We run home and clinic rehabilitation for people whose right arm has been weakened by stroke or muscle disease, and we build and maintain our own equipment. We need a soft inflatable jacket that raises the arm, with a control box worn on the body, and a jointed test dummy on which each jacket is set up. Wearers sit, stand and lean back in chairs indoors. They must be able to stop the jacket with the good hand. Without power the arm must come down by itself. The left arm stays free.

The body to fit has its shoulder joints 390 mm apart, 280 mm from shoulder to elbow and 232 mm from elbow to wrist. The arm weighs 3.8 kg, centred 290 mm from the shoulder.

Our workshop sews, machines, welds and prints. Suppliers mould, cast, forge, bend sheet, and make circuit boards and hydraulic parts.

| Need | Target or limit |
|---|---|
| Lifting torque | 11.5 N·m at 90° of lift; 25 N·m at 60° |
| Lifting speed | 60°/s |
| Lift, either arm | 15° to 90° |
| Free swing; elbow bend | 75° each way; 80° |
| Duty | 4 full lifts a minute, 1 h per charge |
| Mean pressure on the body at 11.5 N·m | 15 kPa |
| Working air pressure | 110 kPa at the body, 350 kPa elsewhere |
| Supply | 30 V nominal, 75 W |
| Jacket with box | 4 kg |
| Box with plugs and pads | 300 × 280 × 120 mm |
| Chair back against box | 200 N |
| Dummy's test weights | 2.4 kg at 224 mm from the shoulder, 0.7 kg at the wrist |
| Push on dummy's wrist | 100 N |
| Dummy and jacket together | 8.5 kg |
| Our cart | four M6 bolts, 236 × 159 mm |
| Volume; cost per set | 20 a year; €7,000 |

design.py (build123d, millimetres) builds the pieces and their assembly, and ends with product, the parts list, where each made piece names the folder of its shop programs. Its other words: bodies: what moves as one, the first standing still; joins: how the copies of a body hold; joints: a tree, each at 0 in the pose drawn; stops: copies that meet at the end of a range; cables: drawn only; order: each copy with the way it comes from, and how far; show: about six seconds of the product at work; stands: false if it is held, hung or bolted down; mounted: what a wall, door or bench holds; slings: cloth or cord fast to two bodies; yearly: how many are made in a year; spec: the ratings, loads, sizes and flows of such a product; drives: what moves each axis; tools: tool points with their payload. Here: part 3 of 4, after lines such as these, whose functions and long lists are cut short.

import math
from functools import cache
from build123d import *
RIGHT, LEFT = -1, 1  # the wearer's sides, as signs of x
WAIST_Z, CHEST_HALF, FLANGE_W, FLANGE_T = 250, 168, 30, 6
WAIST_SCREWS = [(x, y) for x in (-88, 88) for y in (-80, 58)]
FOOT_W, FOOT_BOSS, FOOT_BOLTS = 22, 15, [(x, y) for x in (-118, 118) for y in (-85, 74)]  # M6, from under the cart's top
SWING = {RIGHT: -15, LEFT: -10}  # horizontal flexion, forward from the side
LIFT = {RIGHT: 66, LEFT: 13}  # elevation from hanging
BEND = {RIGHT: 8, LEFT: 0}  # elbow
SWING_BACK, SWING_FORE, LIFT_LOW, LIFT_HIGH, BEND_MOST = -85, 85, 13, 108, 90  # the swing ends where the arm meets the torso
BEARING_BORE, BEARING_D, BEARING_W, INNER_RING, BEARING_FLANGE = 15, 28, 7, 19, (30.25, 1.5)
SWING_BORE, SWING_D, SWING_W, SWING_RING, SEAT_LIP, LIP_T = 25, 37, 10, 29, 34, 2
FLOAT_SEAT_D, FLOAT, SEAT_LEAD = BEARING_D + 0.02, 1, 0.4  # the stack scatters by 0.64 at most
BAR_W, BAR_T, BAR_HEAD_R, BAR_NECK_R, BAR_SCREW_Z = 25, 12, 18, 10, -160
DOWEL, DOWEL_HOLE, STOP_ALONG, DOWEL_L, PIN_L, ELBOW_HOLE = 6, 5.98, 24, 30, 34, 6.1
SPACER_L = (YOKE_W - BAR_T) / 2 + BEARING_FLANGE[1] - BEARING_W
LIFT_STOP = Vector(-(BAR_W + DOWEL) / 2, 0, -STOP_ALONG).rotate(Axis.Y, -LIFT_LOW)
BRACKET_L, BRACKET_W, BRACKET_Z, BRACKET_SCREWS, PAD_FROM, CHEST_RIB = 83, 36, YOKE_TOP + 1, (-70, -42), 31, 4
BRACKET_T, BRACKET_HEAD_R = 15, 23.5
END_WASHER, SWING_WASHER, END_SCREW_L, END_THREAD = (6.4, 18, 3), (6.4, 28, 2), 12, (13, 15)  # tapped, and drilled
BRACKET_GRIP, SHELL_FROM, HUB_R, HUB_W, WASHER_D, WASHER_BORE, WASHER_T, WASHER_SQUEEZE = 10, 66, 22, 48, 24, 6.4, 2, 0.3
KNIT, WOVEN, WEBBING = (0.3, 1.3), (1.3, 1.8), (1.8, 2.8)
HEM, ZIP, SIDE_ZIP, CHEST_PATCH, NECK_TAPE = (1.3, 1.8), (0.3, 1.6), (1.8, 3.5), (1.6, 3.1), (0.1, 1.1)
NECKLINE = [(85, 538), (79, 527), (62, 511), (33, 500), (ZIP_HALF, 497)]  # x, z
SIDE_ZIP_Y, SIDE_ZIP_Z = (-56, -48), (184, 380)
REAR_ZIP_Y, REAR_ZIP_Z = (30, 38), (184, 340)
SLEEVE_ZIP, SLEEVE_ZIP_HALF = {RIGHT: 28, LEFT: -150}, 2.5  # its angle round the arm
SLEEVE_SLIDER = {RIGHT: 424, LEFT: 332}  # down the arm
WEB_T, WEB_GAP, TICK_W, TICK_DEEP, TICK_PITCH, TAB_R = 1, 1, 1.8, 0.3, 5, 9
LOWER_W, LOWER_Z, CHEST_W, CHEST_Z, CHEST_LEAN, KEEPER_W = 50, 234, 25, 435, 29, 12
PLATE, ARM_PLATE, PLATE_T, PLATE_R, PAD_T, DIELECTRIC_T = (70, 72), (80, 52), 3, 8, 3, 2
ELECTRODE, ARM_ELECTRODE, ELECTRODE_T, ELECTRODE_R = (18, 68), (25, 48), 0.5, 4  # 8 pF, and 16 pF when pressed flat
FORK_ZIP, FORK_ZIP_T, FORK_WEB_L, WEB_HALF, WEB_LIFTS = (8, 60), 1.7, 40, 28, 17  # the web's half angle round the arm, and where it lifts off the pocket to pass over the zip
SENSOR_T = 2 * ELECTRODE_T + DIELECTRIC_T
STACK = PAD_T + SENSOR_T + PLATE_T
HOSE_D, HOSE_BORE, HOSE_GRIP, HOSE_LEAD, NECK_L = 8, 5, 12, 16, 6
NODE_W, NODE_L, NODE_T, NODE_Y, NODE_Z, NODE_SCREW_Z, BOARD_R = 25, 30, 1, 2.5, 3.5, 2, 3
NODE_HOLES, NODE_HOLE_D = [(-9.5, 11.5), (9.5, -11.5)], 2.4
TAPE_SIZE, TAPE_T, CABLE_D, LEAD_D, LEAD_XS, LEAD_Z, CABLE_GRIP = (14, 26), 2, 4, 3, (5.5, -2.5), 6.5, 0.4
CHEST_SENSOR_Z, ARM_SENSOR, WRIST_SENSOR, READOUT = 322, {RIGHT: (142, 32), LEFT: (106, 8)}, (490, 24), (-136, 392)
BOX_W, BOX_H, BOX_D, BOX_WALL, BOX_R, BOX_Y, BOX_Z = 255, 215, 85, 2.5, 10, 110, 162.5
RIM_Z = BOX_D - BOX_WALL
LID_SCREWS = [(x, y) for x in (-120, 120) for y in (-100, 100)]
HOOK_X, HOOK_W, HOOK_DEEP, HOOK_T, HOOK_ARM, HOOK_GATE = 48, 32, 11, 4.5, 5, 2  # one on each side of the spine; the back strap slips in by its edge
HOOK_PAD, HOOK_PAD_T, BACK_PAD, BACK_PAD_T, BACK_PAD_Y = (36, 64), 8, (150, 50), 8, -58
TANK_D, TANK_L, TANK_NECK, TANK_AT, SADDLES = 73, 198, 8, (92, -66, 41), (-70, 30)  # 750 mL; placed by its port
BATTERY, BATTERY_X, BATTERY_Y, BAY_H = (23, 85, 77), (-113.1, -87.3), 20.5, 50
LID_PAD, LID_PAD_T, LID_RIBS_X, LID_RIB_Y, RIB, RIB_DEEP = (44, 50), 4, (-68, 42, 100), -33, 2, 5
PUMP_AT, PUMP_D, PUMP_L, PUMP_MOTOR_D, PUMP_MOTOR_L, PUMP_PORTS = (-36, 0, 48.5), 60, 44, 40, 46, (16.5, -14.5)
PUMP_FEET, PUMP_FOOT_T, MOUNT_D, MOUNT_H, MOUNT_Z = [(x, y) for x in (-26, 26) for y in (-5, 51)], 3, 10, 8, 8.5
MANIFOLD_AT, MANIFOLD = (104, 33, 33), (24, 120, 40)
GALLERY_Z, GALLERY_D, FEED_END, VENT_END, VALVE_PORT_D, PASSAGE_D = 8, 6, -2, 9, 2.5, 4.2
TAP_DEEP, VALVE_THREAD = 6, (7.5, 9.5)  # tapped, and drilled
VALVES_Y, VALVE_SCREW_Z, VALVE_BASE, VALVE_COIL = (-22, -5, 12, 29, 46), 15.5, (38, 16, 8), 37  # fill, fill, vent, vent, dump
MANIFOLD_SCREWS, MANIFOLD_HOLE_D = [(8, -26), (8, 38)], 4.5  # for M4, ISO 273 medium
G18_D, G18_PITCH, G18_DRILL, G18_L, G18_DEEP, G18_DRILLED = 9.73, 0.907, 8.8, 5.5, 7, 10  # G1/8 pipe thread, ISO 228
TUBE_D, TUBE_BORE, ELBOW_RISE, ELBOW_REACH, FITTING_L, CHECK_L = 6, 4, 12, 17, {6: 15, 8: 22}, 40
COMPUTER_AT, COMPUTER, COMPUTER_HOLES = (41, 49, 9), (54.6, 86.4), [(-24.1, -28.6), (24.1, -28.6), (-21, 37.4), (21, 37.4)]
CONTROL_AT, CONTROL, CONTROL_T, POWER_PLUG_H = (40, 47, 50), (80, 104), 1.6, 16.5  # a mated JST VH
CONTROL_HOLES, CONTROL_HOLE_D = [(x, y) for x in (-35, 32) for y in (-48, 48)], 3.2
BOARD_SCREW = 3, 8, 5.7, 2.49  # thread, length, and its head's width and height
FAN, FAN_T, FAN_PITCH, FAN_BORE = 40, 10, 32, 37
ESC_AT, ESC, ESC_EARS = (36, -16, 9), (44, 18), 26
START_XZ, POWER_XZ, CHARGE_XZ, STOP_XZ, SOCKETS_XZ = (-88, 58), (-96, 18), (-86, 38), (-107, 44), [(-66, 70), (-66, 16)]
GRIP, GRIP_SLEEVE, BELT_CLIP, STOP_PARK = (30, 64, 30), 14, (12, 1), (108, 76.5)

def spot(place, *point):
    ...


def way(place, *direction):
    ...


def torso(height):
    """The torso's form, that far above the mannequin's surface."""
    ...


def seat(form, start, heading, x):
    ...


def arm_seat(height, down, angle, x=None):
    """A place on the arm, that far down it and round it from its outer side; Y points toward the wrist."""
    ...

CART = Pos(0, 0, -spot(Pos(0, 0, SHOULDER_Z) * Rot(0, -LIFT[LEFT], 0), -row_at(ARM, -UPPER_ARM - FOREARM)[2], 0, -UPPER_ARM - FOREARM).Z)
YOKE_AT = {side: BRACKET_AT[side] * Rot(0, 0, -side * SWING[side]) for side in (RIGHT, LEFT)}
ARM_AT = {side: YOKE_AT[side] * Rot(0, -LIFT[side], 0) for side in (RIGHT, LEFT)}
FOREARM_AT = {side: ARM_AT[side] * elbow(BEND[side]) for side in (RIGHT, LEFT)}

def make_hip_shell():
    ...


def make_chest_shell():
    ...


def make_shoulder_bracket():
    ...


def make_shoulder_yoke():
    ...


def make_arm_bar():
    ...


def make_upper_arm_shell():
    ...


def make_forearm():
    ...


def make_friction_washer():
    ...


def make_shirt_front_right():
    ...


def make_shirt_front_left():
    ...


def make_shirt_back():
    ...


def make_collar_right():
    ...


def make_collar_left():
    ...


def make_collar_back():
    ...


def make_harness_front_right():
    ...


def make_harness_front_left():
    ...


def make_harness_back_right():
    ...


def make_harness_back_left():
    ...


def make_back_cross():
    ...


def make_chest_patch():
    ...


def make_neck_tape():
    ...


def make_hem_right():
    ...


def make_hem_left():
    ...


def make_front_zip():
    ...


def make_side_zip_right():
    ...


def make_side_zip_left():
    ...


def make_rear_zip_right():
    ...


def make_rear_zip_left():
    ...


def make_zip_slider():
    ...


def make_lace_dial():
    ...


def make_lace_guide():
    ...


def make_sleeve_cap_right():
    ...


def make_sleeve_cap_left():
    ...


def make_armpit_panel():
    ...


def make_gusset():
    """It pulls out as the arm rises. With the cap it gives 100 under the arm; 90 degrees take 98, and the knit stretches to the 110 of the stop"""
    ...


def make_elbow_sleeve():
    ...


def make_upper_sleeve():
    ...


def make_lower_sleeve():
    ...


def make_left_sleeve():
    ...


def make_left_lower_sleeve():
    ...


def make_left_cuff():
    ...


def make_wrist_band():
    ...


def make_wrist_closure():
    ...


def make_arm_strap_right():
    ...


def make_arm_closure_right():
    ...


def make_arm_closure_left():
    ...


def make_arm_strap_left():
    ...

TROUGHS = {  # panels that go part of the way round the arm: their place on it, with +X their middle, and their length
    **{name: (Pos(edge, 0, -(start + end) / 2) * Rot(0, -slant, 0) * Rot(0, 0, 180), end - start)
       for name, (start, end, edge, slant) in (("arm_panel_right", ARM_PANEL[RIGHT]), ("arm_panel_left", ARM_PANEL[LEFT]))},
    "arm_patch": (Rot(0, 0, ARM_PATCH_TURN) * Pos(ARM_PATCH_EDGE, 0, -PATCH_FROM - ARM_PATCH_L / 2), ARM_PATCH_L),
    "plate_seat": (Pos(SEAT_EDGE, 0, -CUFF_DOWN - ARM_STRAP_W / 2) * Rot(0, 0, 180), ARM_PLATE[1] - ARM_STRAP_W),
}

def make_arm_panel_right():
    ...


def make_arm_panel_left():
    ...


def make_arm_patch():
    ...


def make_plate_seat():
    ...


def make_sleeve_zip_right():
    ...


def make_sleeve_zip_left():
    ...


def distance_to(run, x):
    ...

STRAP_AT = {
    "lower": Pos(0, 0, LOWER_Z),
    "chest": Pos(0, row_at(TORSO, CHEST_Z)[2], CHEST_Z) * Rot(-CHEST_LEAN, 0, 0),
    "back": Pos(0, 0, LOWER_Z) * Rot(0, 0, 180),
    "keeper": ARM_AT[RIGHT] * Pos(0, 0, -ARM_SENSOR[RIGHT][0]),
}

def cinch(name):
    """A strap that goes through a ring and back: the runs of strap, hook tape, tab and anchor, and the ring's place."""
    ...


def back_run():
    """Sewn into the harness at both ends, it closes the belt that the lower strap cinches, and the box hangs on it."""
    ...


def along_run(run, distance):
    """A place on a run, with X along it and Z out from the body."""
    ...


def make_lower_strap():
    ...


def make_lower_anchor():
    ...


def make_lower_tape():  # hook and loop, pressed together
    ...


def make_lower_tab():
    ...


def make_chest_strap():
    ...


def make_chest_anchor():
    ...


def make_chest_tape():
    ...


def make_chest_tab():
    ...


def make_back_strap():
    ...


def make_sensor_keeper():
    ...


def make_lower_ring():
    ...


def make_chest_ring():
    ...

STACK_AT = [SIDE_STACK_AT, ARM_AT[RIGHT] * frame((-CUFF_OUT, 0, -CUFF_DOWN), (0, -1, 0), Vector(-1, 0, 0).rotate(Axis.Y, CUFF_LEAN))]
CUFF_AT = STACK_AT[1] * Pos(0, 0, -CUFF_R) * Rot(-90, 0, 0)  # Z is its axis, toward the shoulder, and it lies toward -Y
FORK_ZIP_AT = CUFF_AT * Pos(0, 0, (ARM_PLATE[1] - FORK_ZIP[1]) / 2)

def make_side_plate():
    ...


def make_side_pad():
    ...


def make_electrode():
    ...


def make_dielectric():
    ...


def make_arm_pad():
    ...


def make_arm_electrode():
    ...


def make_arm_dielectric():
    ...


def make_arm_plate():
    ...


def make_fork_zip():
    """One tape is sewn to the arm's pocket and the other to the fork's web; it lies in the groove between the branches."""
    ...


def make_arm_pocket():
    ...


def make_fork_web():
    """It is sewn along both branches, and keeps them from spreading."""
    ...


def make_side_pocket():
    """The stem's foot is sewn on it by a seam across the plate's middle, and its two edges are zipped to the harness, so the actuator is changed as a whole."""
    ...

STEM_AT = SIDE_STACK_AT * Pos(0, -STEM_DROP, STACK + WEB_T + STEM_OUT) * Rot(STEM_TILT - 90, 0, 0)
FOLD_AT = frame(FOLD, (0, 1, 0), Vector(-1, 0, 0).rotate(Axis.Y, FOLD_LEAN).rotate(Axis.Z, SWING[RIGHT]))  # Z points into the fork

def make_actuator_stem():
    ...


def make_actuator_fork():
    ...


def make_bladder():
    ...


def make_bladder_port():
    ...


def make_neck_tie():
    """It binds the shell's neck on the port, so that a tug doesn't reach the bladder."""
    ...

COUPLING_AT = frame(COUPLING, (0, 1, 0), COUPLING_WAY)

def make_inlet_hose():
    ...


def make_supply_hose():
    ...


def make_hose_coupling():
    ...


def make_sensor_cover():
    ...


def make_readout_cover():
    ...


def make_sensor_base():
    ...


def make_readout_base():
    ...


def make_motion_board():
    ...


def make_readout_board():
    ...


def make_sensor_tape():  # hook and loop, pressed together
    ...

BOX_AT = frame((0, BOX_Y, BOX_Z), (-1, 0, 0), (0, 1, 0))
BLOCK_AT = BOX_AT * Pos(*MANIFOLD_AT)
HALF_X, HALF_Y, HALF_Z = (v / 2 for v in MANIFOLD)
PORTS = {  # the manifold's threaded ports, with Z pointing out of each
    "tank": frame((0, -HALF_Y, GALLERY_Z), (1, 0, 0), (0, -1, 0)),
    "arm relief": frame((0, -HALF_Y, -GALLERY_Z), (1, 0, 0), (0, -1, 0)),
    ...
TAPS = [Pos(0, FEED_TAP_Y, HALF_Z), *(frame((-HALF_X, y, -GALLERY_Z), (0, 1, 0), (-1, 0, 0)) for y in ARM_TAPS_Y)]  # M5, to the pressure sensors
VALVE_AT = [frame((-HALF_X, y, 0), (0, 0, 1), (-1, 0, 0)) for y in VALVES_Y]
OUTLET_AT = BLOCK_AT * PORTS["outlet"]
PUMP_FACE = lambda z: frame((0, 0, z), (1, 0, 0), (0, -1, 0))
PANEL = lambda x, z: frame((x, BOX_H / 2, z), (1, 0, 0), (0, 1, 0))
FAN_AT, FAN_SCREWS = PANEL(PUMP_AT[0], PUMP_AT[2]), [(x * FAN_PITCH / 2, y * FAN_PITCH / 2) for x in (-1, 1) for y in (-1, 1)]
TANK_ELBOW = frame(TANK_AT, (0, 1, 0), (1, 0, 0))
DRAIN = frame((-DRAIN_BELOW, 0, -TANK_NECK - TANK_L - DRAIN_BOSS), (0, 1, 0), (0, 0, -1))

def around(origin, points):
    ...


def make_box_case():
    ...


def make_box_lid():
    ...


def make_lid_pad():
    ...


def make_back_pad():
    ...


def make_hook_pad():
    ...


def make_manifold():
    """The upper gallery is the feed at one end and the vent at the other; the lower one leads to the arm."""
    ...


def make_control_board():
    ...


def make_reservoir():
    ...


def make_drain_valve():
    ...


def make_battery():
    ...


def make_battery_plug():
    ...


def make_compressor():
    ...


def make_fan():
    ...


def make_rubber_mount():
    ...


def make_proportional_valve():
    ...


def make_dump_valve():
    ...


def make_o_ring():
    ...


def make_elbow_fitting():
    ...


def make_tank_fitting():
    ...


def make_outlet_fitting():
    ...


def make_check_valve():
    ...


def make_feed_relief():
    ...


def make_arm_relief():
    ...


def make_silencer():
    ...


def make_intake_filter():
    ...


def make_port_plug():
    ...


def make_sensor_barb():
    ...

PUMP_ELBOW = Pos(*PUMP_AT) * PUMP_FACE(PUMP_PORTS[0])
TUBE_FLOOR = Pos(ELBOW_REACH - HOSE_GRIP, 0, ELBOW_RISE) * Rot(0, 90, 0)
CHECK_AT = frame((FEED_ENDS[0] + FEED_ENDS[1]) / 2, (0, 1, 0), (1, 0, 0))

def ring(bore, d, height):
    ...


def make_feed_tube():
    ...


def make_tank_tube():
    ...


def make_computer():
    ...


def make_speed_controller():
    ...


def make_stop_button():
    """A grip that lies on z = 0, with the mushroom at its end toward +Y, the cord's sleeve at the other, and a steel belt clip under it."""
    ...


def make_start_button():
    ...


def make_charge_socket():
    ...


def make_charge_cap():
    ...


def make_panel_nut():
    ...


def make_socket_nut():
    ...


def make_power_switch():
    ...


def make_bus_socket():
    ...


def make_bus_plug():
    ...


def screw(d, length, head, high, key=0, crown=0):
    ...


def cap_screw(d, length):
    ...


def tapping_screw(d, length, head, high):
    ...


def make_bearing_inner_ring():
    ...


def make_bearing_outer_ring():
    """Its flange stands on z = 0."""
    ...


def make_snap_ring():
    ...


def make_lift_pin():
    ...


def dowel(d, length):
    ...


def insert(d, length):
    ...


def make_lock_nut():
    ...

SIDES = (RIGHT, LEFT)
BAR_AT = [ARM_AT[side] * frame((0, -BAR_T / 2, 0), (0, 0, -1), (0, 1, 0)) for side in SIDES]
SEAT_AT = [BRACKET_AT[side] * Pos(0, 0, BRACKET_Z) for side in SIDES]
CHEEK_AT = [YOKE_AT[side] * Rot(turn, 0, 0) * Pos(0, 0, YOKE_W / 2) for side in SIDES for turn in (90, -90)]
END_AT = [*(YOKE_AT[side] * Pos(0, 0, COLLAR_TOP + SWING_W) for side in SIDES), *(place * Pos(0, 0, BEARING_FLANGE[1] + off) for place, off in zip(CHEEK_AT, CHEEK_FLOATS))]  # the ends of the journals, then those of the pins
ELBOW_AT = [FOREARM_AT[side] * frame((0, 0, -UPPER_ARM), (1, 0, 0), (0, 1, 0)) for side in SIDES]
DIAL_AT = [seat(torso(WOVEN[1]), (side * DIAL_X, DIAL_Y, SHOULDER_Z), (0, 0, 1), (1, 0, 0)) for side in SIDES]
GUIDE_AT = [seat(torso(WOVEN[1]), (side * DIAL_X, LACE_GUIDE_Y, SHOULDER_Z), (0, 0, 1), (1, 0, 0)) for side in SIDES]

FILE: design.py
TAPE_AT = [  # breastbone, right arm, left arm, right wrist, and the readout on the back
    seat(torso(CHEST_PATCH[1]), (0, 0, CHEST_SENSOR_Z), (0, -1, 0), (1, 0, 0)),
    ARM_AT[RIGHT] * arm_seat(WEBBING[1], *ARM_SENSOR[RIGHT]),
    ARM_AT[LEFT] * arm_seat(WEBBING[1], *ARM_SENSOR[LEFT]),
    FOREARM_AT[RIGHT] * arm_seat(WOVEN[1], *WRIST_SENSOR),
    seat(torso(WOVEN[1]), (READOUT[0], 0, READOUT[1]), (0, 1, 0), (-1, 0, 0)),
]
MODULE_AT = [place * Pos(0, 0, TAPE_T) for place in TAPE_AT]
STOP_AT = STRAP_AT["back"] * along_run(back_run(), distance_to(back_run(), -STOP_PARK[0]) - 1) * Pos(0, (LOWER_W - GRIP[1]) / 2 + BELT_CLIP[1], WEB_T / 2)
SLIDER_AT = [
    seat(torso(ZIP[1]), (0, 0, NECKLINE[-1][1] - 3), (0, -1, 0), (1, 0, 0)),
    seat(torso(SIDE_ZIP[1]), (0, sum(SIDE_ZIP_Y) / 2, SIDE_ZIP_Z[1] - 6), (-1, 0, 0), (0, -1, 0)),
    seat(torso(SIDE_ZIP[1]), (0, sum(SIDE_ZIP_Y) / 2, 280), (1, 0, 0), (0, 1, 0)),
    *(FOREARM_AT[side] * arm_seat(KNIT[1], SLEEVE_SLIDER[side], SLEEVE_ZIP[side]) * Rot(0, 0, 180) for side in SIDES),
    *(seat(torso(SIDE_ZIP[1]), (0, sum(REAR_ZIP_Y) / 2, REAR_ZIP_Z[1] - 8), (side, 0, 0), (0, side, 0)) for side in SIDES),
    seat(torso(SIDE_ZIP[1]), (0, sum(SIDE_ZIP_Y) / 2, SIDE_ZIP_Z[0] + 28), (-1, 0, 0), (0, -1, 0)),
    STACK_AT[1] * Pos(0, ARM_PLATE[1] / 2 - FORK_ZIP[1] + 6, STACK + WEB_T + FORK_ZIP_T),
]
PUMP = BOX_AT * Pos(*PUMP_AT)
LID_AT = BOX_AT * Pos(0, 0, RIM_Z)
BATTERY_AT = [BOX_AT * Pos(x, BATTERY_Y, BOX_WALL) for x in BATTERY_X]
SOCKET_AT = [BOX_AT * PANEL(*xz) for xz in (*SOCKETS_XZ, STOP_XZ)]
in_box = lambda origin, points, z: [BOX_AT * Pos(x, y, z) for x, y in around(origin, points)]

if __name__ == "__main__":
    bracket, yoke, bar, upper_arm, forearm = make_shoulder_bracket(), make_shoulder_yoke(), make_arm_bar(), make_upper_arm_shell(), make_forearm()
    inner_ring, outer_ring, spacer, washer = make_bearing_inner_ring(), make_bearing_outer_ring(), ring(BEARING_BORE + 0.1, INNER_RING, SPACER_L), make_friction_washer()
    long_spacer = ring(BEARING_BORE + 0.1, INNER_RING, SPACER_L + FLOAT)
    swing_inner, swing_outer, swing_washer, snap_ring = ring(SWING_BORE, SWING_RING, SWING_W), ring(SWING_RING + 0.4, SWING_D, SWING_W), ring(*SWING_WASHER), make_snap_ring()
    lift_pin, lift_dowel, end_washer, end_screw, washer_m5 = make_lift_pin(), dowel(DOWEL, DOWEL_L), ring(*END_WASHER), screw(6, END_SCREW_L, 10.5, 3.3, 4, 4.6), ring(5.3, 10, 1)
    screw_m5x20, screw_m5x16, screw_m4x10, screw_m6x45, lock_nut = cap_screw(5, 20), cap_screw(5, 16), cap_screw(4, 10), cap_screw(6, 45), make_lock_nut()
    screw_m3x6, screw_m3x14, screw_m4x45, lid_screw = cap_screw(3, 6), cap_screw(3, 14), cap_screw(4, 45), screw(3, 8, 5.7, 1.65, 2, 2.3)
    insert_m3, insert_m4, insert_m6 = insert(3, 5.7), insert(4, 8), insert(6, 12.7)
    case_screw, board_screw, fan_screw = tapping_screw(2.2, 9.5, 4.2, 1.83), tapping_screw(*BOARD_SCREW), tapping_screw(4.2, 12, 8, 3.49)
    dial, guide, slider, electrode, arm_electrode = make_lace_dial(), make_lace_guide(), make_zip_slider(), make_electrode(), make_arm_electrode()
    tape, base, cover, motion_board = make_sensor_tape(), make_sensor_base(), make_sensor_cover(), make_motion_board()
    battery, battery_plug, mount, lid_pad, fill_valve, o_ring = make_battery(), make_battery_plug(), make_rubber_mount(), make_lid_pad(), make_proportional_valve(), make_o_ring()
    elbow_fitting, plug, barb, feed_tube = make_elbow_fitting(), make_port_plug(), make_sensor_barb(), make_feed_tube()
    socket, socket_nut, bus_plug, large_nut, hook_pad = make_bus_socket(), make_socket_nut(), make_bus_plug(), make_panel_nut(), make_hook_pad()
    assembly = Compound(children=[
        CART * make_hip_shell(),  # Hip shell-1
        *[CART * Pos(x, y, 0) * Rot(180, 0, 0) * insert_m6 for x, y in FOOT_BOLTS],  # Insert M6
        CART * make_chest_shell(),  # Chest shell-1
        *[CART * Pos(x, y, WAIST_Z - 2) * Rot(180, 0, 0) * insert_m4 for x, y in WAIST_SCREWS],  # Insert M4
        *[CART * Pos(x, y, WAIST_Z - FLANGE_T) * Rot(180, 0, 0) * screw_m4x10 for x, y in WAIST_SCREWS],  # Waist screw
        *[CART * place * bracket for place in SEAT_AT],  # Shoulder bracket
        *[CART * place * Pos(x, 0, BRACKET_T + BRACKET_GRIP) * washer_m5 for place in SEAT_AT for x in BRACKET_SCREWS],  # Bracket washer
        *[CART * place * Pos(x, 0, BRACKET_T + BRACKET_GRIP + 1) * screw_m5x20 for place in SEAT_AT for x in BRACKET_SCREWS],  # Bracket screw
        *[CART * YOKE_AT[side] * yoke for side in SIDES],  # Shoulder yoke
        *[CART * place * bar for place in BAR_AT],  # Arm bar
        *[CART * place * Pos(0, 0, LIP_T) * swing_inner for place in SEAT_AT],  # Swing inner ring
        *[CART * place * Pos(0, 0, LIP_T) * swing_outer for place in SEAT_AT],  # Swing outer ring
        *[CART * place * Pos(0, 0, LIP_T + SWING_W) * snap_ring for place in SEAT_AT],  # Snap ring
        *[CART * place * Pos(0, 0, -BEARING_W) * inner_ring for place in END_AT[2:]],  # Bearing inner ring
        *[CART * place * Pos(0, 0, -BEARING_FLANGE[1]) * outer_ring for place in END_AT[2:]],  # Bearing outer ring
        *[CART * place * Pos(0, 0, -BEARING_W - SPACER_L) * spacer for place in END_AT[3::2]],  # Spacer
        *[CART * place * Pos(0, 0, -BEARING_W - SPACER_L - FLOAT) * long_spacer for place in END_AT[2::2]],  # Long spacer
        *[CART * YOKE_AT[side] * Pos(0, (PIN_L - FLOAT) / 2, 0) * Rot(90, 0, 0) * lift_pin for side in SIDES],  # Lift pin
        *[CART * place * swing_washer for place in END_AT[:2]],  # Swing washer
        *[CART * place * end_washer for place in END_AT[2:]],  # End washer
        *[CART * place * Pos(0, 0, (SWING_WASHER if n < 2 else END_WASHER)[2]) * end_screw for n, place in enumerate(END_AT)],  # End screw

        *[CART * YOKE_AT[side] * Pos(LIFT_STOP) * Pos(0, DOWEL_L / 2, 0) * Rot(90, 0, 0) * lift_dowel for side in SIDES],  # Lift stop
        *[CART * ARM_AT[side] * upper_arm for side in SIDES],  # Upper arm shell
        *[CART * ARM_AT[side] * Pos(0, -BAR_T / 2 - 6, BAR_SCREW_Z) * Rot(90, 0, 0) * screw_m5x16 for side in SIDES],  # Shell screw
        *[CART * FOREARM_AT[side] * forearm for side in SIDES],  # Forearm
        *[CART * place * Rot(turn, 0, 0) * Pos(0, 0, BAR_T / 2) * washer for place in ELBOW_AT for turn in (0, 180)],  # Friction washer
        *[CART * place * Rot(180, 0, 0) * Pos(0, 0, HUB_W / 2 - 6) * screw_m6x45 for place in ELBOW_AT],  # Elbow bolt
        *[CART * place * Pos(0, 0, HUB_W / 2 - 7) * lock_nut for place in ELBOW_AT],  # Elbow nut
        CART * make_neck_tape(),  # Neck tape-1
        CART * make_shirt_front_right(),  # Shirt front right-1
        CART * make_shirt_front_left(),  # Shirt front left-1
        CART * make_shirt_back(),  # Shirt back-1
        CART * make_collar_right(),  # Collar right-1
        CART * make_collar_left(),  # Collar left-1
        CART * make_collar_back(),  # Collar back-1
        CART * make_hem_right(),  # Hem right-1
        CART * make_hem_left(),  # Hem left-1
        CART * make_harness_front_right(),  # Harness front right-1
        CART * make_harness_front_left(),  # Harness front left-1
        CART * make_harness_back_right(),  # Harness back right-1
        CART * make_harness_back_left(),  # Harness back left-1
        CART * make_back_cross(),  # Back cross-1
        CART * make_chest_patch(),  # Chest patch-1
        CART * make_front_zip(),  # Front zip-1
        CART * make_side_zip_right(),  # Side zip right-1
        CART * make_side_zip_left(),  # Side zip left-1
        CART * make_rear_zip_right(),  # Rear zip right-1
        CART * make_rear_zip_left(),  # Rear zip left-1
        CART * FOREARM_AT[RIGHT] * make_sleeve_zip_right(),  # Sleeve zip right-1
        CART * FOREARM_AT[LEFT] * make_sleeve_zip_left(),  # Sleeve zip left-1
        CART * SLIDER_AT[0] * slider,  # Front slider-1
        CART * SLIDER_AT[1] * slider,  # Side slider right-1
        CART * SLIDER_AT[2] * slider,  # Side slider left-1
        CART * SLIDER_AT[3] * slider,  # Sleeve slider right-1
        CART * SLIDER_AT[4] * slider,  # Sleeve slider left-1
        CART * SLIDER_AT[5] * slider,  # Rear slider right-1
        CART * SLIDER_AT[6] * slider,  # Rear slider left-1
        CART * SLIDER_AT[7] * slider,  # Foot slider-1
        CART * SLIDER_AT[8] * slider,  # Fork slider-1
        *[CART * place * dial for place in DIAL_AT],  # Lace dial
        *[CART * place * guide for place in GUIDE_AT],  # Lace guide
        CART * make_sleeve_cap_right(),  # Sleeve cap right-1
        CART * make_sleeve_cap_left(),  # Sleeve cap left-1
        CART * make_armpit_panel(),  # Armpit panel-1
        CART * make_gusset(),  # Gusset-1
        CART * ARM_AT[RIGHT] * make_upper_sleeve(),  # Upper sleeve-1
        CART * ARM_AT[RIGHT] * make_elbow_sleeve(),  # Elbow sleeve-1
        CART * FOREARM_AT[RIGHT] * make_lower_sleeve(),  # Lower sleeve-1
        CART * FOREARM_AT[RIGHT] * make_wrist_band(),  # Wrist band-1
        CART * FOREARM_AT[RIGHT] * make_wrist_closure(),  # Wrist closure-1
        CART * ARM_AT[LEFT] * make_left_sleeve(),  # Left sleeve-1
        CART * FOREARM_AT[LEFT] * make_left_lower_sleeve(),  # Left lower sleeve-1
        CART * FOREARM_AT[LEFT] * make_left_cuff(),  # Left cuff-1
        CART * ARM_AT[RIGHT] * TROUGHS["arm_panel_right"][0] * make_arm_panel_right(),  # Arm panel right-1
        CART * ARM_AT[LEFT] * TROUGHS["arm_panel_left"][0] * make_arm_panel_left(),  # Arm panel left-1
        CART * ARM_AT[RIGHT] * TROUGHS["arm_patch"][0] * make_arm_patch(),  # Arm patch-1
        CART * ARM_AT[RIGHT] * make_arm_strap_right(),  # Arm strap right-1
        CART * ARM_AT[RIGHT] * TROUGHS["plate_seat"][0] * make_plate_seat(),  # Plate seat-1
        CART * ARM_AT[LEFT] * make_arm_strap_left(),  # Arm strap left-1
        CART * ARM_AT[RIGHT] * make_arm_closure_right(),  # Arm closure right-1
        CART * ARM_AT[LEFT] * make_arm_closure_left(),  # Arm closure left-1
        CART * STRAP_AT["lower"] * make_lower_strap(),  # Lower strap-1
        CART * STRAP_AT["lower"] * make_lower_anchor(),  # Lower anchor-1
        CART * STRAP_AT["lower"] * make_lower_tape(),  # Lower tape-1
        CART * STRAP_AT["lower"] * make_lower_tab(),  # Lower tab-1
        CART * STRAP_AT["lower"] * cinch("lower")["ring"] * make_lower_ring(),  # Lower ring-1
        CART * STRAP_AT["chest"] * make_chest_strap(),  # Chest strap-1
        CART * STRAP_AT["chest"] * make_chest_anchor(),  # Chest anchor-1
        CART * STRAP_AT["chest"] * make_chest_tape(),  # Chest tape-1
        CART * STRAP_AT["chest"] * make_chest_tab(),  # Chest tab-1
        CART * STRAP_AT["chest"] * cinch("chest")["ring"] * make_chest_ring(),  # Chest ring-1
        CART * STRAP_AT["back"] * make_back_strap(),  # Back strap-1
        CART * STRAP_AT["keeper"] * make_sensor_keeper(),  # Sensor keeper-1
        CART * STACK_AT[0] * make_side_pad(),  # Side pad-1
        *[CART * STACK_AT[0] * Pos(0, 0, PAD_T + z) * electrode for z in (0, SENSOR_T - ELECTRODE_T)],  # Electrode
        CART * STACK_AT[0] * Pos(0, 0, PAD_T + ELECTRODE_T) * make_dielectric(),  # Dielectric-1
        CART * STACK_AT[0] * Pos(0, 0, PAD_T + SENSOR_T) * make_side_plate(),  # Side plate-1
        CART * make_side_pocket(),  # Side pocket-1
        CART * CUFF_AT * make_arm_pad(),  # Arm pad-1
        *[CART * CUFF_AT * Pos(0, y) * arm_electrode for y in (0, ELECTRODE_T - SENSOR_T)],  # Arm electrode
        CART * CUFF_AT * make_arm_dielectric(),  # Arm dielectric-1
        CART * CUFF_AT * make_arm_plate(),  # Arm plate-1
        CART * CUFF_AT * make_arm_pocket(),  # Arm pocket-1
        CART * FORK_ZIP_AT * make_fork_zip(),  # Fork zip-1
        CART * CUFF_AT * make_fork_web(),  # Fork web-1
        CART * STEM_AT * make_actuator_stem(),  # Actuator stem-1
        CART * FOLD_AT * make_actuator_fork(),  # Actuator fork-1
        CART * STEM_AT * make_bladder(),  # Bladder-1
        CART * STEM_AT * make_bladder_port(),  # Bladder port-1
        CART * STEM_AT * Pos(0, 0, 1 - NECK_L) * make_neck_tie(),  # Neck tie-1
        CART * make_inlet_hose(),  # Inlet hose-1
        CART * COUPLING_AT * make_hose_coupling(),  # Hose coupling-1
        CART * make_supply_hose(),  # Supply hose-1
        *[CART * place * tape for place in TAPE_AT],  # Sensor tape
        *[CART * place * base for place in MODULE_AT[:4]],  # Sensor base
        CART * MODULE_AT[4] * make_readout_base(),  # Readout base-1
        *[CART * place * cover for place in MODULE_AT[:4]],  # Sensor cover
        CART * MODULE_AT[4] * make_readout_cover(),  # Readout cover-1
        *[CART * place * Pos(0, NODE_Y, NODE_Z) * motion_board for place in MODULE_AT[:4]],  # Motion board
        CART * MODULE_AT[4] * Pos(0, NODE_Y, NODE_Z) * make_readout_board(),  # Readout board-1
        *[CART * place * Pos(x, y + NODE_Y, NODE_SCREW_Z) * Rot(180, 0, 0) * case_screw for place in MODULE_AT for x, y in NODE_HOLES],  # Case screw
        CART * BOX_AT * make_box_case(),  # Box case-1
        CART * LID_AT * make_box_lid(),  # Box lid-1
        CART * BOX_AT * Pos(0, BACK_PAD_Y, -BACK_PAD_T) * make_back_pad(),  # Back pad-1
        *[CART * BOX_AT * Pos(x, LOWER_Z - BOX_Z, -HOOK_DEEP - HOOK_PAD_T) * hook_pad for x in (-HOOK_X, HOOK_X)],  # Hook pad
        *[CART * LID_AT * Pos(x, TANK_AT[1], -2 - LID_PAD_T) * lid_pad for x in SADDLES],  # Lid pad
        CART * LID_AT * Pos(sum(BATTERY_X) / 2 + 2, BATTERY_Y, -LID_PAD_T) * lid_pad,  # Lid pad-3
        *[CART * place * insert_m4 for place in in_box(MANIFOLD_AT, MANIFOLD_SCREWS, MANIFOLD_AT[2] - HALF_Z)],  # Insert M4
        *[CART * place * insert_m3 for place in in_box((0, 0), LID_SCREWS, RIM_Z) + in_box(PUMP_AT, PUMP_FEET, MOUNT_Z)],  # Insert M3
        *[CART * place * lid_screw for place in in_box((0, 0), LID_SCREWS, BOX_D)],  # Lid screw
        CART * BOX_AT * TANK_ELBOW * make_reservoir(),  # Reservoir-1
        CART * BOX_AT * TANK_ELBOW * DRAIN * make_drain_valve(),  # Drain valve-1
        *[CART * place * battery for place in BATTERY_AT],  # Battery
        *[CART * place * battery_plug for place in BATTERY_AT],  # Battery plug
        CART * PUMP * make_compressor(),  # Compressor-1
        *[CART * place * mount for place in in_box(PUMP_AT, PUMP_FEET, MOUNT_Z)],  # Rubber mount
        *[CART * place * screw_m3x6 for place in in_box(PUMP_AT, PUMP_FEET, MOUNT_Z + MOUNT_H + PUMP_FOOT_T)],  # Mount screw
        CART * PUMP * PUMP_FACE(PUMP_PORTS[1]) * make_intake_filter(),  # Intake filter-1
        CART * BOX_AT * FAN_AT * Pos(0, 0, -BOX_WALL - FAN_T) * make_fan(),  # Fan-1
        *[CART * BOX_AT * FAN_AT * Pos(x, y) * fan_screw for x, y in FAN_SCREWS],  # Fan screw
        CART * BLOCK_AT * make_manifold(),  # Manifold-1
        *[CART * place * screw_m4x45 for place in in_box(MANIFOLD_AT, MANIFOLD_SCREWS, MANIFOLD_AT[2] + HALF_Z)],  # Manifold screw
        *[CART * BLOCK_AT * place * fill_valve for place in VALVE_AT[:4]],  # Proportional valve
        CART * BLOCK_AT * VALVE_AT[4] * make_dump_valve(),  # Dump valve-1
        *[CART * BLOCK_AT * place * Pos(x, 0, 0.4) * o_ring for place in VALVE_AT for x in (-GALLERY_Z, GALLERY_Z)],  # Valve O-ring
        *[CART * BLOCK_AT * place * Pos(x, 0, VALVE_BASE[2]) * screw_m3x14 for place in VALVE_AT for x in (-VALVE_SCREW_Z, VALVE_SCREW_Z)],  # Valve screw
        *[CART * place * elbow_fitting for place in (BOX_AT * PUMP_ELBOW, BLOCK_AT * PORTS["inlet"], BOX_AT * TANK_ELBOW)],  # Elbow fitting
        CART * BLOCK_AT * PORTS["tank"] * make_tank_fitting(),  # Tank fitting-1
        CART * OUTLET_AT * make_outlet_fitting(),  # Outlet fitting-1
        CART * BLOCK_AT * PORTS["feed relief"] * make_feed_relief(),  # Feed relief valve-1
        CART * BLOCK_AT * PORTS["arm relief"] * make_arm_relief(),  # Arm relief valve-1
        CART * BLOCK_AT * PORTS["silencer"] * make_silencer(),  # Silencer-1
        *[CART * BLOCK_AT * PORTS[name] * plug for name in ("vent plug", "arm plug")],  # Port plug
        *[CART * BLOCK_AT * place * barb for place in TAPS],  # Sensor barb
        CART * BOX_AT * CHECK_AT * make_check_valve(),  # Check valve-1
        *[CART * BOX_AT * place * TUBE_FLOOR * feed_tube for place in (PUMP_ELBOW, Pos(*MANIFOLD_AT) * PORTS["inlet"])],  # Feed tube
        CART * BOX_AT * TANK_ELBOW * TUBE_FLOOR * make_tank_tube(),  # Tank tube-1
        CART * BOX_AT * Pos(*COMPUTER_AT) * make_computer(),  # Computer-1
        CART * BOX_AT * Pos(*ESC_AT) * make_speed_controller(),  # Speed controller-1
        CART * BOX_AT * Pos(*CONTROL_AT) * make_control_board(),  # Control board-1
        *[CART * place * board_screw for at, holes in ((COMPUTER_AT, COMPUTER_HOLES), (ESC_AT, [(-ESC_EARS, 0), (ESC_EARS, 0)]), (CONTROL_AT, CONTROL_HOLES)) for place in in_box(at, holes, at[2] + CONTROL_T)],  # Board screw
        CART * STOP_AT * make_stop_button(),  # Stop button-1
        CART * SOCKET_AT[2] * socket,  # Stop socket-1
        CART * SOCKET_AT[2] * bus_plug,  # Stop plug-1
        CART * BOX_AT * PANEL(*START_XZ) * make_start_button(),  # Start button-1
        CART * BOX_AT * PANEL(*CHARGE_XZ) * make_charge_socket(),  # Charge socket-1
        CART * BOX_AT * PANEL(*CHARGE_XZ) * make_charge_cap(),  # Charge cap-1
        *[CART * BOX_AT * PANEL(*xz) * Pos(0, 0, -BOX_WALL) * large_nut for xz in (START_XZ, CHARGE_XZ)],  # Panel nut
        CART * BOX_AT * PANEL(*POWER_XZ) * make_power_switch(),  # Power switch-1
        *[CART * place * socket for place in SOCKET_AT[:2]],  # Bus socket
        *[CART * place * Pos(0, 0, -BOX_WALL) * socket_nut for place in SOCKET_AT],  # Socket nut
        *[CART * place * bus_plug for place in SOCKET_AT[:2]],  # Bus plug
    ])


# ---- The product ----
GREY, DARK, SLATE, BLACK, PALE_BLUE = "#8d959f fabric", "#4f535a fabric", "#434a56 fabric", "#232427 fabric", "#a9cfe0 fabric"
WHITE, RED = "#f1f1ee plastic", "#f0523c plastic"


def placed(point):
    return [round(v, 3) for v in spot(CART, *point)]


def copies(name, *numbers):
    return [f"{name}-{n}" for n in numbers or (1,)]


def ones(*names):
    return [f"{name}-1" for name in names]


def made(material, finish, *names, **more):
    return {name: {"folder": name.lower().replace(" ", "_"), "material": material, "finish": finish, **more} for name in names}


def bought(what, finish, material, grams, *threads, **more):
    return {"bought": what, "finish": finish, "material": material, "grams": grams, **({"threads": list(threads)} if threads else {}), **more}


def thread(male, d, pitch, start, end):
    return {"male": male, "d": d, "pitch": pitch, "from": list(start), "to": list(end)}


def tapped(d, pitch, place, depth):
    return thread(False, d, pitch, place.position, spot(place, 0, 0, -depth))


def put(names, place=Location(), heading=(0, 0, 1), travel=60, **more):
    return {"put": [names] if isinstance(names, str) else names, "from": list(way(place, *heading)), "travel": travel, **more}


def laced(names, how="threaded"):
    return {"put": [names] if isinstance(names, str) else names, "in_place": how}


def slid(name, over):
    return {"put": [name], "along": over}


BEARING, SWING_BEARING = "flanged ball bearing F6902-2RS, 15 x 28 x 7", "double-row angular contact ball bearing 3805-2RS, 25 x 37 x 10"
G18 = thread(True, G18_D, G18_PITCH, (0, 0, 0), (0, 0, -G18_L))
M12_FINE, M8_POLES = thread(True, 12, 1, (0, 0, 0), (0, 0, -12)), (("Bus", 4), ("Stop", 5))
ZIPS = {"Front": "open-ended nylon zip No. 3, 480 long", "Sleeve right": "concealed nylon zip No. 3, 200 long", "Sleeve left": "concealed nylon zip No. 3, 220 long",
        **{f"{name} {side}": f"open-ended nylon zip No. 5, {long} long, {side} hand" for name, long in (("Side", 200), ("Rear", 160)) for side in ("right", "left")},
        "Side right": "two-way open-ended nylon zip No. 5, 200 long, right hand", "Fork": "open-ended nylon zip No. 5, 60 long, with a locking slider"}

pieces = {
    **made("PA12", WHITE, "Hip shell", "Chest shell", "Upper arm shell", "Forearm"),
    **made("aluminium 6061-T6", "aluminium", "Shoulder bracket", "Shoulder yoke", "Arm bar", "Manifold"),
    **made("rubber", "black rubber", "Friction washer"),
    **made("fabric", GREY, "Shirt front right", "Shirt front left", "Shirt back", "Hem right", "Hem left",
           "Sleeve cap right", "Sleeve cap left", "Upper sleeve", "Elbow sleeve", "Lower sleeve", "Left sleeve", "Left lower sleeve", "Left cuff"),
    **made("fabric", "#767e89 fabric", "Collar right", "Collar left", "Collar back"),
    **made("fabric", DARK, "Harness front right", "Harness front left", "Harness back right", "Harness back left", "Back cross", "Lower tab", "Chest tab"),
    **made("fabric", "#3a3d43 fabric", "Arm panel right", "Arm panel left", "Armpit panel", "Arm patch", "Gusset", "Side pocket", "Sensor keeper"),
    **made("fabric", BLACK, "Chest patch", "Neck tape", "Wrist band", "Arm strap right", "Arm strap left", "Lower strap", "Lower anchor", "Chest strap", "Chest anchor", "Back strap",
           "Plate seat", "Fork web", "Arm pocket"),
    **made("fabric", SLATE, "Actuator stem", "Actuator fork", "Bladder"),
    **made("fabric", "#b9b4a6 fabric", "Electrode", "Arm electrode"),
    **made("foam", "#2a2a2c foam", "Side pad", "Arm pad", "Back pad", "Hook pad", "Lid pad", "Dielectric", "Arm dielectric"),
    **made("PA6", WHITE, "Side plate"),
    **made("PA12", RED, "Sensor base", "Sensor cover"),
    **made("PA12", "#2b2c2f plastic", "Box case", "Box lid", "Readout cover", "Readout base", "Arm plate"),
    **made("FR4", "green", "Motion board", "Readout board", "Control board"),
    "Insert M3": {"bought": "INSERT M3x5.7"},
    "Insert M4": {"bought": "INSERT M4x8"},
    "Insert M6": {"bought": "INSERT M6x12.7"},
    "Waist screw": {"bought": "ISO4762 M4x10"},
    "Bracket screw": {"bought": "ISO4762 M5x20"},
    "Bracket washer": {"bought": "ISO7089 M5"},
    "Shell screw": {"bought": "ISO4762 M5x16"},
    "Elbow bolt": {"bought": "ISO4762 M6x45"},
    "Elbow nut": {"bought": "ISO7040 M6"},
    "Lift stop": {"bought": "ISO2338 6x30"},
    "Case screw": {"bought": "TAPPING 2.2x9.5"},
    "Board screw": {"bought": "TAPPING 3x8"},
    "Fan screw": {"bought": "TAPPING 4.2x12"},
    "Lid screw": {"bought": "ISO7380 M3x8"},
    "Mount screw": {"bought": "ISO4762 M3x6"},
    "Valve screw": {"bought": "ISO4762 M3x14"},
    "Manifold screw": {"bought": "ISO4762 M4x45"},
    "Valve O-ring": {"bought": "ORING 3x1"},
    "Power switch": {"bought": "SWITCH rocker"},
    "Bearing inner ring": bought(BEARING, "steel", "bearing steel 100Cr6", 6),
    "Bearing outer ring": bought(BEARING, "steel", "bearing steel 100Cr6", 12),
    "Swing inner ring": bought(SWING_BEARING, "steel", "bearing steel 100Cr6", 13),
    "Swing outer ring": bought(SWING_BEARING, "steel", "bearing steel 100Cr6", 21),
    "Snap ring": bought("snap ring SB 37, a circlip for bores", "blackened steel", "spring steel", 2.9, flexible=True),
    "Spacer": bought("bearing spacer 15 x 19 x 4", "steel", "stainless steel 304", 3.3),
    "Long spacer": bought("bearing spacer 15 x 19 x 5", "steel", "stainless steel 304", 4.1),
    "Lift pin": bought("ground shaft 15 g6 x 34, tapped M6 through", "steel", "steel C45", 39, tapped(6, 1, Pos(0, 0, PIN_L), PIN_L)),
    "Swing washer": bought("shaft end washer 6.4 x 28 x 2", "zinc steel", "mild steel S235", 9),
    "End washer": bought("shaft end washer 6.4 x 18 x 3", "zinc steel", "steel C45", 5.2),
    "End screw": bought("button head screw M6 x 12, ISO 7380, with locking patch", "blackened steel", "alloy steel 42CrMo4", 4, thread(True, 6, 1, (0, 0, 0), (0, 0, -END_SCREW_L))),
    "Front zip": bought(ZIPS["Front"], BLACK, "fabric", 7),
    "Side zip right": bought(ZIPS["Side right"], BLACK, "fabric", 3),
    "Side zip left": bought(ZIPS["Side left"], BLACK, "fabric", 3),
    "Sleeve zip right": bought(ZIPS["Sleeve right"], PALE_BLUE, "fabric", 2),
    "Sleeve zip left": bought(ZIPS["Sleeve left"], BLACK, "fabric", 2),
    "Front slider": bought(ZIPS["Front"], "black paint", "zinc", 2),
    "Side slider right": bought(ZIPS["Side right"], "#7fb2d0 paint", "zinc", 2),
    **{f"Rear zip {side}": bought(ZIPS[f"Rear {side}"], BLACK, "fabric", 2.5) for side in ("right", "left")},
    **{f"Rear slider {side}": bought(ZIPS[f"Rear {side}"], "black paint", "zinc", 2) for side in ("right", "left")},
    "Side slider left": bought(ZIPS["Side left"], "#7fb2d0 paint", "zinc", 2),
    "Sleeve slider right": bought(ZIPS["Sleeve right"], "#7fb2d0 paint", "zinc", 2),
    "Sleeve slider left": bought(ZIPS["Sleeve left"], "black paint", "zinc", 2),
    "Foot slider": bought(ZIPS["Side right"], "black paint", "zinc", 2),
    "Fork zip": bought(ZIPS["Fork"], BLACK, "fabric", 1),
    "Fork slider": bought(ZIPS["Fork"], "black paint", "zinc", 2),
    "Lace dial": bought("ratchet lace dial 28 mm", "#3b3c40 plastic", "PA6", 8),
    "Lace guide": bought("lace guide 20 mm", "black plastic", "PA6", 1),
    "Lower ring": bought("welded wire loop for 50 mm webbing, 4 mm wire", "blackened steel", "stainless steel 304", 13),
    "Chest ring": bought("welded wire loop for 25 mm webbing", "blackened steel", "stainless steel 304", 1.2),
    "Lower tape": bought("hook-and-loop tape pair, 46 wide", BLACK, "fabric", 3),
    "Chest tape": bought("hook-and-loop tape pair, 21 wide", BLACK, "fabric", 0.5),
    **{f"Arm closure {side}": bought("hook-and-loop tape pair, 38 wide", BLACK, "fabric", 2) for side in ("right", "left")},
    "Wrist closure": bought("hook-and-loop tape pair, 30 wide", BLACK, "fabric", 1.5),
    "Sensor tape": bought("hook-and-loop tape pair, 14 wide, hook side self-adhesive", BLACK, "fabric", 0.3),
    "Bladder port": bought("weld-in boat port for 8 mm hose, TPU", "black plastic", "TPU", 1.6),
    "Inlet hose": bought("clear polyurethane hose 8 x 5", "#d5e4e6 plastic", "TPU", 5, tube=HOSE_D),
    "Supply hose": bought("white polyurethane hose 8 x 5", "#efe9d8 plastic", "TPU", 12, tube=HOSE_D),
    "Neck tie": bought("cable tie 2.5 wide, trimmed", "black plastic", "PA6", 0.1),
    "Feed tube": bought("PTFE hose 6 x 4, 57 long, 6 bar at 200 C", "white plastic", "PTFE", 2, tube=TUBE_D),
    "Tank tube": bought("PTFE hose 6 x 4, 31 long, 6 bar at 200 C", "white plastic", "PTFE", 1, tube=TUBE_D),
    "Hose coupling": bought("push-in coupling 8 to 8", "black plastic", "PBT-GF30", 8),
    "Check valve": bought("all-metal push-in check valve 6 to 6, FKM seals, 150 C", "nickel", "brass C360", 22),
    "Elbow fitting": bought("all-metal push-in swivel elbow G1/8 to 6, FKM sealing ring, 150 C", "nickel", "brass C360", 18, G18),
    "Tank fitting": bought("all-metal push-in fitting G1/8 to 6, FKM sealing ring, 150 C", "nickel", "brass C360", 10, G18),
    "Outlet fitting": bought("push-in fitting G1/8 to 8, with sealing ring", "nickel", "brass C360", 17, G18),
    "Feed relief valve": bought("relief valve G1/8, 420 kPa, FKM sealing ring", "brass", "brass C360", 20, G18),
    "Arm relief valve": bought("relief valve G1/8, opens at 135 kPa and shuts above 110, with sealing ring", "brass", "brass C360", 20, G18),
    "Silencer": bought("sintered silencer G1/8", "bronze", "sintered bronze", 8, G18),
    "Intake filter": bought("intake filter G1/8, 20 micron", "white plastic", "HDPE", 4, G18),
    "Port plug": bought("socket plug G1/8 with sealant", "nickel", "brass C360", 3, G18),
    "Sensor barb": bought("hose barb M5 to 2, with sealing ring", "nickel", "brass C360", 1.6, thread(True, 5, 0.8, (0, 0, 0), (0, 0, -4))),
    "Reservoir": bought("aluminium air reservoir 750 mL, 10 bar, G1/8 and M5 drain", "aluminium", "aluminium 6061-T6", 140,
                        tapped(G18_D, G18_PITCH, Location(), TANK_NECK - 1), tapped(5, 0.8, DRAIN, TAP_DEEP)),
    "Drain valve": bought("press-to-open drain valve M5, with sealing ring", "nickel", "brass C360", 5, thread(True, 5, 0.8, (0, 0, 0), (0, 0, -5))),
    "Compressor": bought("scroll compressor with brushless motor, 24 V 60 W, 13 L/min at 310 kPa, 500 kPa at most", "#3d4046 paint", "aluminium 6061-T6", 750,
                         *(tapped(G18_D, G18_PITCH, PUMP_FACE(z), G18_DEEP) for z in PUMP_PORTS)),
    "Rubber mount": bought("rubber mount 10 x 8, M3 male and female, with locking patches", "black rubber", "rubber NR", 3,
                           thread(True, 3, 0.5, (0, 0, 0), (0, 0, -5)), tapped(3, 0.5, Pos(0, 0, MOUNT_H), 4)),
    "Fan": bought("fan 40 x 40 x 10, 12 V 1 W", "black plastic", "PBT-GF30", 14),
    "Proportional valve": bought("proportional solenoid valve 2/2, normally closed, 12 V 2 W, 16 mm", "nickel", "brass C360", 63),
    "Dump valve": bought("solenoid valve 2/2, normally open, 12 V 1 W, 16 mm", "black plastic", "PBT-GF30", 50),
    "Battery": bought("lithium-ion pack 15 V 3.2 Ah with protection circuit and thermistor", "#1d1e21 plastic", "PC-ABS", 235),
    "Battery plug": bought("keyed battery plug, 2 poles for 10 A and 2 for the thermistor", "yellow plastic", "PA6", 2),
    "Computer": bought("wireless single-board computer 86 x 55, 5 V 3 W", "#1b1b1d plastic", "FR4", 40),
    "Speed controller": bought("brushless speed controller 36 V 10 A", "#b32222 paint", "FR4", 22),
    "Stop button": bought("hand-held latching stop button with belt clip and coiled cord, two normally closed contacts, 42 V 1 A", "red plastic", "PA6", 55),
    "Start button": bought("push button 12 mm, normally open, 42 V 1 A", "green plastic", "PA6", 5, M12_FINE),
    "Charge socket": bought("charging socket M12, 4 poles, 4 A, keyed", "nickel", "brass C360", 12, M12_FINE, tapped(12, 1, Pos(0, 0, 8), 6)),
    "Charge cap": bought("screw-in dust cap M12 x 1", "black plastic", "PA6", 1.5, thread(True, 12, 1, (0, 0, 8), (0, 0, 3))),
    "Panel nut": bought("panel nut M12 x 1", "nickel", "brass C360", 2, tapped(12, 1, Location(), 3)),
    **{f"{name} socket": bought(f"M8 panel socket, {poles} poles, keyed", "nickel", "brass C360", 7, thread(True, 8, 1, (0, 0, 0), (0, 0, -13)), thread(True, 8, 1, (0, 0, 3), (0, 0, 9)))
       for name, poles in M8_POLES},
    "Socket nut": bought("panel nut M8 x 1", "nickel", "brass C360", 1.4, tapped(8, 1, Location(), 3)),
    **{f"{name} plug": bought(f"M8 cable plug, {poles} poles, keyed", "black plastic", "PA6", 6, thread(False, 8, 1, (0, 0, 3.5), (0, 0, 10))) for name, poles in M8_POLES},
}


def module(n):
    """The copies of one sensor module."""
    parts = [f"Sensor cover-{n}", f"Motion board-{n}", f"Sensor base-{n}"] if n < 5 else ones("Readout cover", "Readout board", "Readout base")
    return [*parts, *copies("Case screw", 2 * n - 1, 2 * n), f"Sensor tape-{n}"]


def yoke_body(n):
    return [*(f"{name}-{n}" for name in ("Shoulder yoke", "Lift stop", "Swing inner ring", "Swing washer", "End screw")), *copies("Bearing outer ring", 2 * n - 1, 2 * n)]


def arm_body(n):
    return [*(f"{name}-{n}" for name in ("Arm bar", "Upper arm shell", "Shell screw", "Lift pin", "Spacer", "Long spacer")), *copies("End screw", 2 * n + 1, 2 * n + 2),
            *(copy for name in ("Bearing inner ring", "End washer") for copy in copies(name, 2 * n - 1, 2 * n))]


def forearm_body(n):
    return [*(f"{name}-{n}" for name in ("Forearm", "Elbow bolt", "Elbow nut")), *copies("Friction washer", 2 * n - 1, 2 * n)]


STACKS = [["Side pad-1", "Electrode-1", "Dielectric-1", "Electrode-2", "Side plate-1"], ["Arm pad-1", "Arm electrode-1", "Arm dielectric-1", "Arm electrode-2", "Arm plate-1"]]
bodies = {
    "torso": ["Hip shell-1"],
    "right yoke": yoke_body(1),
    "right arm": [*arm_body(1), *STACKS[1], *module(2),
                  *ones("Sleeve cap right", "Upper sleeve", "Arm panel right", "Arm patch", "Arm strap right", "Arm closure right", "Sensor keeper", "Arm pocket",
                        "Plate seat", "Fork zip", "Fork slider", "Fork web", "Actuator fork")],
    "right forearm": [*forearm_body(1), *module(4), *ones("Elbow sleeve", "Lower sleeve", "Wrist band", "Wrist closure", "Sleeve zip right", "Sleeve slider right")],
    "left yoke": yoke_body(2),
    "left arm": [*arm_body(2), *module(3), *ones("Left sleeve", "Arm panel left", "Arm strap left", "Arm closure left")],
    "left forearm": [*forearm_body(2), *ones("Left lower sleeve", "Left cuff", "Sleeve zip left", "Sleeve slider left")],
}

# The arm straps are stitched to the inner-arm panels only; the wrist band is wrapped round the cuff after the sleeve's zip is shut
SEAMS = {
    "Shirt back": ("Shirt front right", "Shirt front left", "Collar back", "Harness back right", "Harness back left", "Sleeve cap right", "Sleeve cap left", "Gusset"),
    "Shirt front right": ("Front zip", "Collar right", "Hem right", "Harness front right", "Sleeve cap right", "Chest patch"),
    "Shirt front left": ("Front zip", "Collar left", "Hem left", "Harness front left", "Sleeve cap left", "Gusset"),  # the left cap only above the gusset
    "Harness front right": ("Harness back right", "Lower strap", "Chest strap", "Side zip right"),
    "Harness front left": ("Harness back left", "Lower anchor", "Chest anchor", "Side zip left"),
    "Harness back right": ("Back cross", "Back strap", "Rear zip right"),
    "Harness back left": ("Back cross", "Back strap", "Rear zip left"),
    "Side pocket": ("Side zip right", "Rear zip right"),
    "Lower strap": ("Lower tape", "Lower tab"),
    "Chest strap": ("Chest tape", "Chest tab"),
    "Upper sleeve": ("Sleeve cap right", "Elbow sleeve", "Arm panel right", "Arm patch"),
    "Lower sleeve": ("Elbow sleeve", "Sleeve zip right"),
    "Wrist band": ("Wrist closure",),
    "Left sleeve": ("Sleeve cap left", "Left lower sleeve", "Arm panel left"),
    "Left lower sleeve": ("Left cuff", "Sleeve zip left"),
    "Sleeve cap left": ("Armpit panel", "Gusset"),
    "Arm strap right": ("Arm panel right", "Arm pocket", "Sensor keeper", "Arm closure right"),
    "Plate seat": ("Arm panel right", "Arm strap right"),
    "Arm strap left": ("Arm panel left", "Arm closure left"),
    "Actuator stem": ("Side pocket", "Actuator fork"),
    "Fork web": ("Actuator fork", "Fork zip"),
    "Arm pocket": ("Fork zip",),
}
joins = [
    *([f"{a}-1", f"{b}-1", "sew"] for a, others in SEAMS.items() for b in others),
    *([f"Sensor tape-{n}", f"{on}-1", "sew"] for n, on in enumerate(("Chest patch", "Arm strap right", "Arm strap left", "Wrist band", "Harness back right"), 1)),
    *([f"Sensor tape-{n}", module(n)[2], "glue"] for n in range(1, 6)),
    *([a, b, "glue"] for layers in (["Harness front right-1", *STACKS[0]], ["Arm strap right-1", *STACKS[1]]) for a, b in zip(layers, layers[1:])),
    *([f"Lace dial-{n}", f"Harness front {side}-1", "sew"] for n, side in enumerate(("right", "left"), 1)),
    *([f"Lace guide-{n}", f"Harness back {side}-1", "sew"] for n, side in enumerate(("right", "left"), 1)),
    *([f"{name} ring-1", f"{name} {end}-1", "linked"] for name in ("Lower", "Chest") for end in ("strap", "anchor")),
    ["Stop button-1", "Back strap-1", "clamp"],
    ["Wrist band-1", "Lower sleeve-1", "tie"],
    ["Neck tape-1", "Chest shell-1", "glue"],
    ["Neck tie-1", "Actuator stem-1", "tie"],
    ["Bladder-1", "Bladder port-1", "weld"],
    ["Bladder port-1", "Inlet hose-1", "glue"],
    *([f"Swing outer ring-{n}", f"Shoulder bracket-{n}", "press"] for n in (1, 2)),
    *([f"Bearing outer ring-{2 * n}", f"Shoulder yoke-{n}", "press"] for n in (1, 2)),
    *([f"Lift stop-{n}", f"Shoulder yoke-{n}", "press"] for n in (1, 2)),
    # The inserts are knurled and melted in
    *([f"Insert M6-{n}", "Hip shell-1", "press"] for n in range(1, 5)),
    *([f"Insert M4-{n}", "Chest shell-1" if n < 5 else "Box case-1", "press"] for n in range(1, 7)),
    *([f"Insert M3-{n}", "Box case-1", "press"] for n in range(1, 9)),
    *([f"Lid pad-{n}", "Box lid-1", "glue"] for n in (1, 2, 3)),
    *([f"Battery plug-{n}", f"Battery-{n}", "press"] for n in (1, 2)),
    *([pad, "Box case-1", "glue"] for pad in ("Back pad-1", *copies("Hook pad", 1, 2))),
    ["Power switch-1", "Box case-1", "snap"],
    ["Reservoir-1", "Box case-1", "snap"],
    # Each hose is held by its fitting's collet
    *([a, b, "press"] for line in (("Elbow fitting-1", "Feed tube-1", "Check valve-1", "Feed tube-2", "Elbow fitting-2"), ("Elbow fitting-3", "Tank tube-1", "Tank fitting-1"),
                                   ("Outlet fitting-1", "Supply hose-1", "Hose coupling-1", "Inlet hose-1")) for a, b in zip(line, line[1:])),
]


def shoulder_joints(name, side):
    swing = {"name": f"{name} swing", "type": "hinge", "on": "torso", "moves": f"{name} yoke", "at": placed(YOKE_AT[side].position), "axis": [0, 0, -side],
             "range": [SWING_BACK - SWING[side], SWING_FORE - SWING[side]]}
    lift = {"name": f"{name} lift", "type": "hinge", "on": f"{name} yoke", "moves": f"{name} arm", "at": placed(YOKE_AT[side].position), "axis": list(way(YOKE_AT[side], 0, -1, 0)),
            "range": [LIFT_LOW - LIFT[side], LIFT_HIGH - LIFT[side]]}
    return [{**swing, "after": {f"{name} lift": 90 - LIFT[side]}}, lift]


def elbow_joint(n, name, side):
    return {"name": f"{name} elbow", "type": "hinge", "on": f"{name} arm", "moves": f"{name} forearm", "at": placed(ELBOW_AT[n - 1].position), "axis": list(way(ELBOW_AT[n - 1], 0, 0, -1)),
            "range": [-BEND[side], BEND_MOST - BEND[side]], "holds_by": [f"Friction washer-{2 * n - 1}", f"Arm bar-{n}"]}


# The joints are the wearer's. The zips, the straps and the lace dials are drawn as they are set, without joints
ARMS = (1, "right", RIGHT), (2, "left", LEFT)
joints = [joint for n, name, side in ARMS for joint in (*shoulder_joints(name, side), elbow_joint(n, name, side))]


def cheek_steps(n):
    names = f"{'Long spacer' if n % 2 else 'Spacer'}-{(n + 1) // 2}", [f"Bearing outer ring-{n}", f"Bearing inner ring-{n}"], f"End washer-{n}", f"End screw-{n + 2}"
    return [put(name, CHEEK_AT[n - 1], travel=20) for name in names]


def shoulder_steps(n, side):
    """A shoulder is built on the bench: the bar in its yoke, the yoke under its bracket."""
    yoke = YOKE_AT[side]
    return [
        {"group": f"bracket {n}", "steps": [{"put": [f"Shoulder bracket-{n}"]}, put([f"Swing outer ring-{n}", f"Swing inner ring-{n}"], travel=20), put(f"Snap ring-{n}", travel=20)]},
        {"group": f"shoulder {n}", "steps": [
            {"put": [f"Shoulder yoke-{n}"]}, put(f"Lift stop-{n}", yoke, (0, 1, 0)), put(f"Arm bar-{n}", yoke, (1, 0, 0)), put(f"Lift pin-{n}", yoke, (0, -1, 0)),
            *cheek_steps(2 * n), *cheek_steps(2 * n - 1), put(f"@bracket {n}"), put(f"Swing washer-{n}", travel=20), put(f"End screw-{n}", travel=20)]},
    ]


def arm_steps(n, side):
    return [
        put(f"Upper arm shell-{n}", ARM_AT[side], (0, 0, -1), 260), put(f"Shell screw-{n}", ARM_AT[side], (0, -1, 0)),
        put(f"Friction washer-{2 * n - 1}", ARM_AT[side], (0, 1, 0)), put(f"Friction washer-{2 * n}", ARM_AT[side], (0, -1, 0)),
        put(f"Forearm-{n}", FOREARM_AT[side], (0, 0, -1)), put(f"Elbow bolt-{n}", ARM_AT[side], (0, -1, 0), 90), put(f"Elbow nut-{n}", ARM_AT[side], (0, 1, 0)),
    ]


def module_steps(n):
    cover, board, base, *screws, tape = module(n)
    under = lambda names: put(names, MODULE_AT[n - 1], (0, 0, -1), 25)
    return [{"group": f"module {n}", "steps": [{"put": [cover]}, under(board), under(base), under(screws), under(tape)]}, put(f"@module {n}", MODULE_AT[n - 1], travel=25)]


def port_step(name, port):
    return put(name, BLOCK_AT * PORTS[port])


FRONT, BEHIND = dict(heading=(0, -1, 0), travel=200), dict(heading=(0, 1, 0), travel=200)
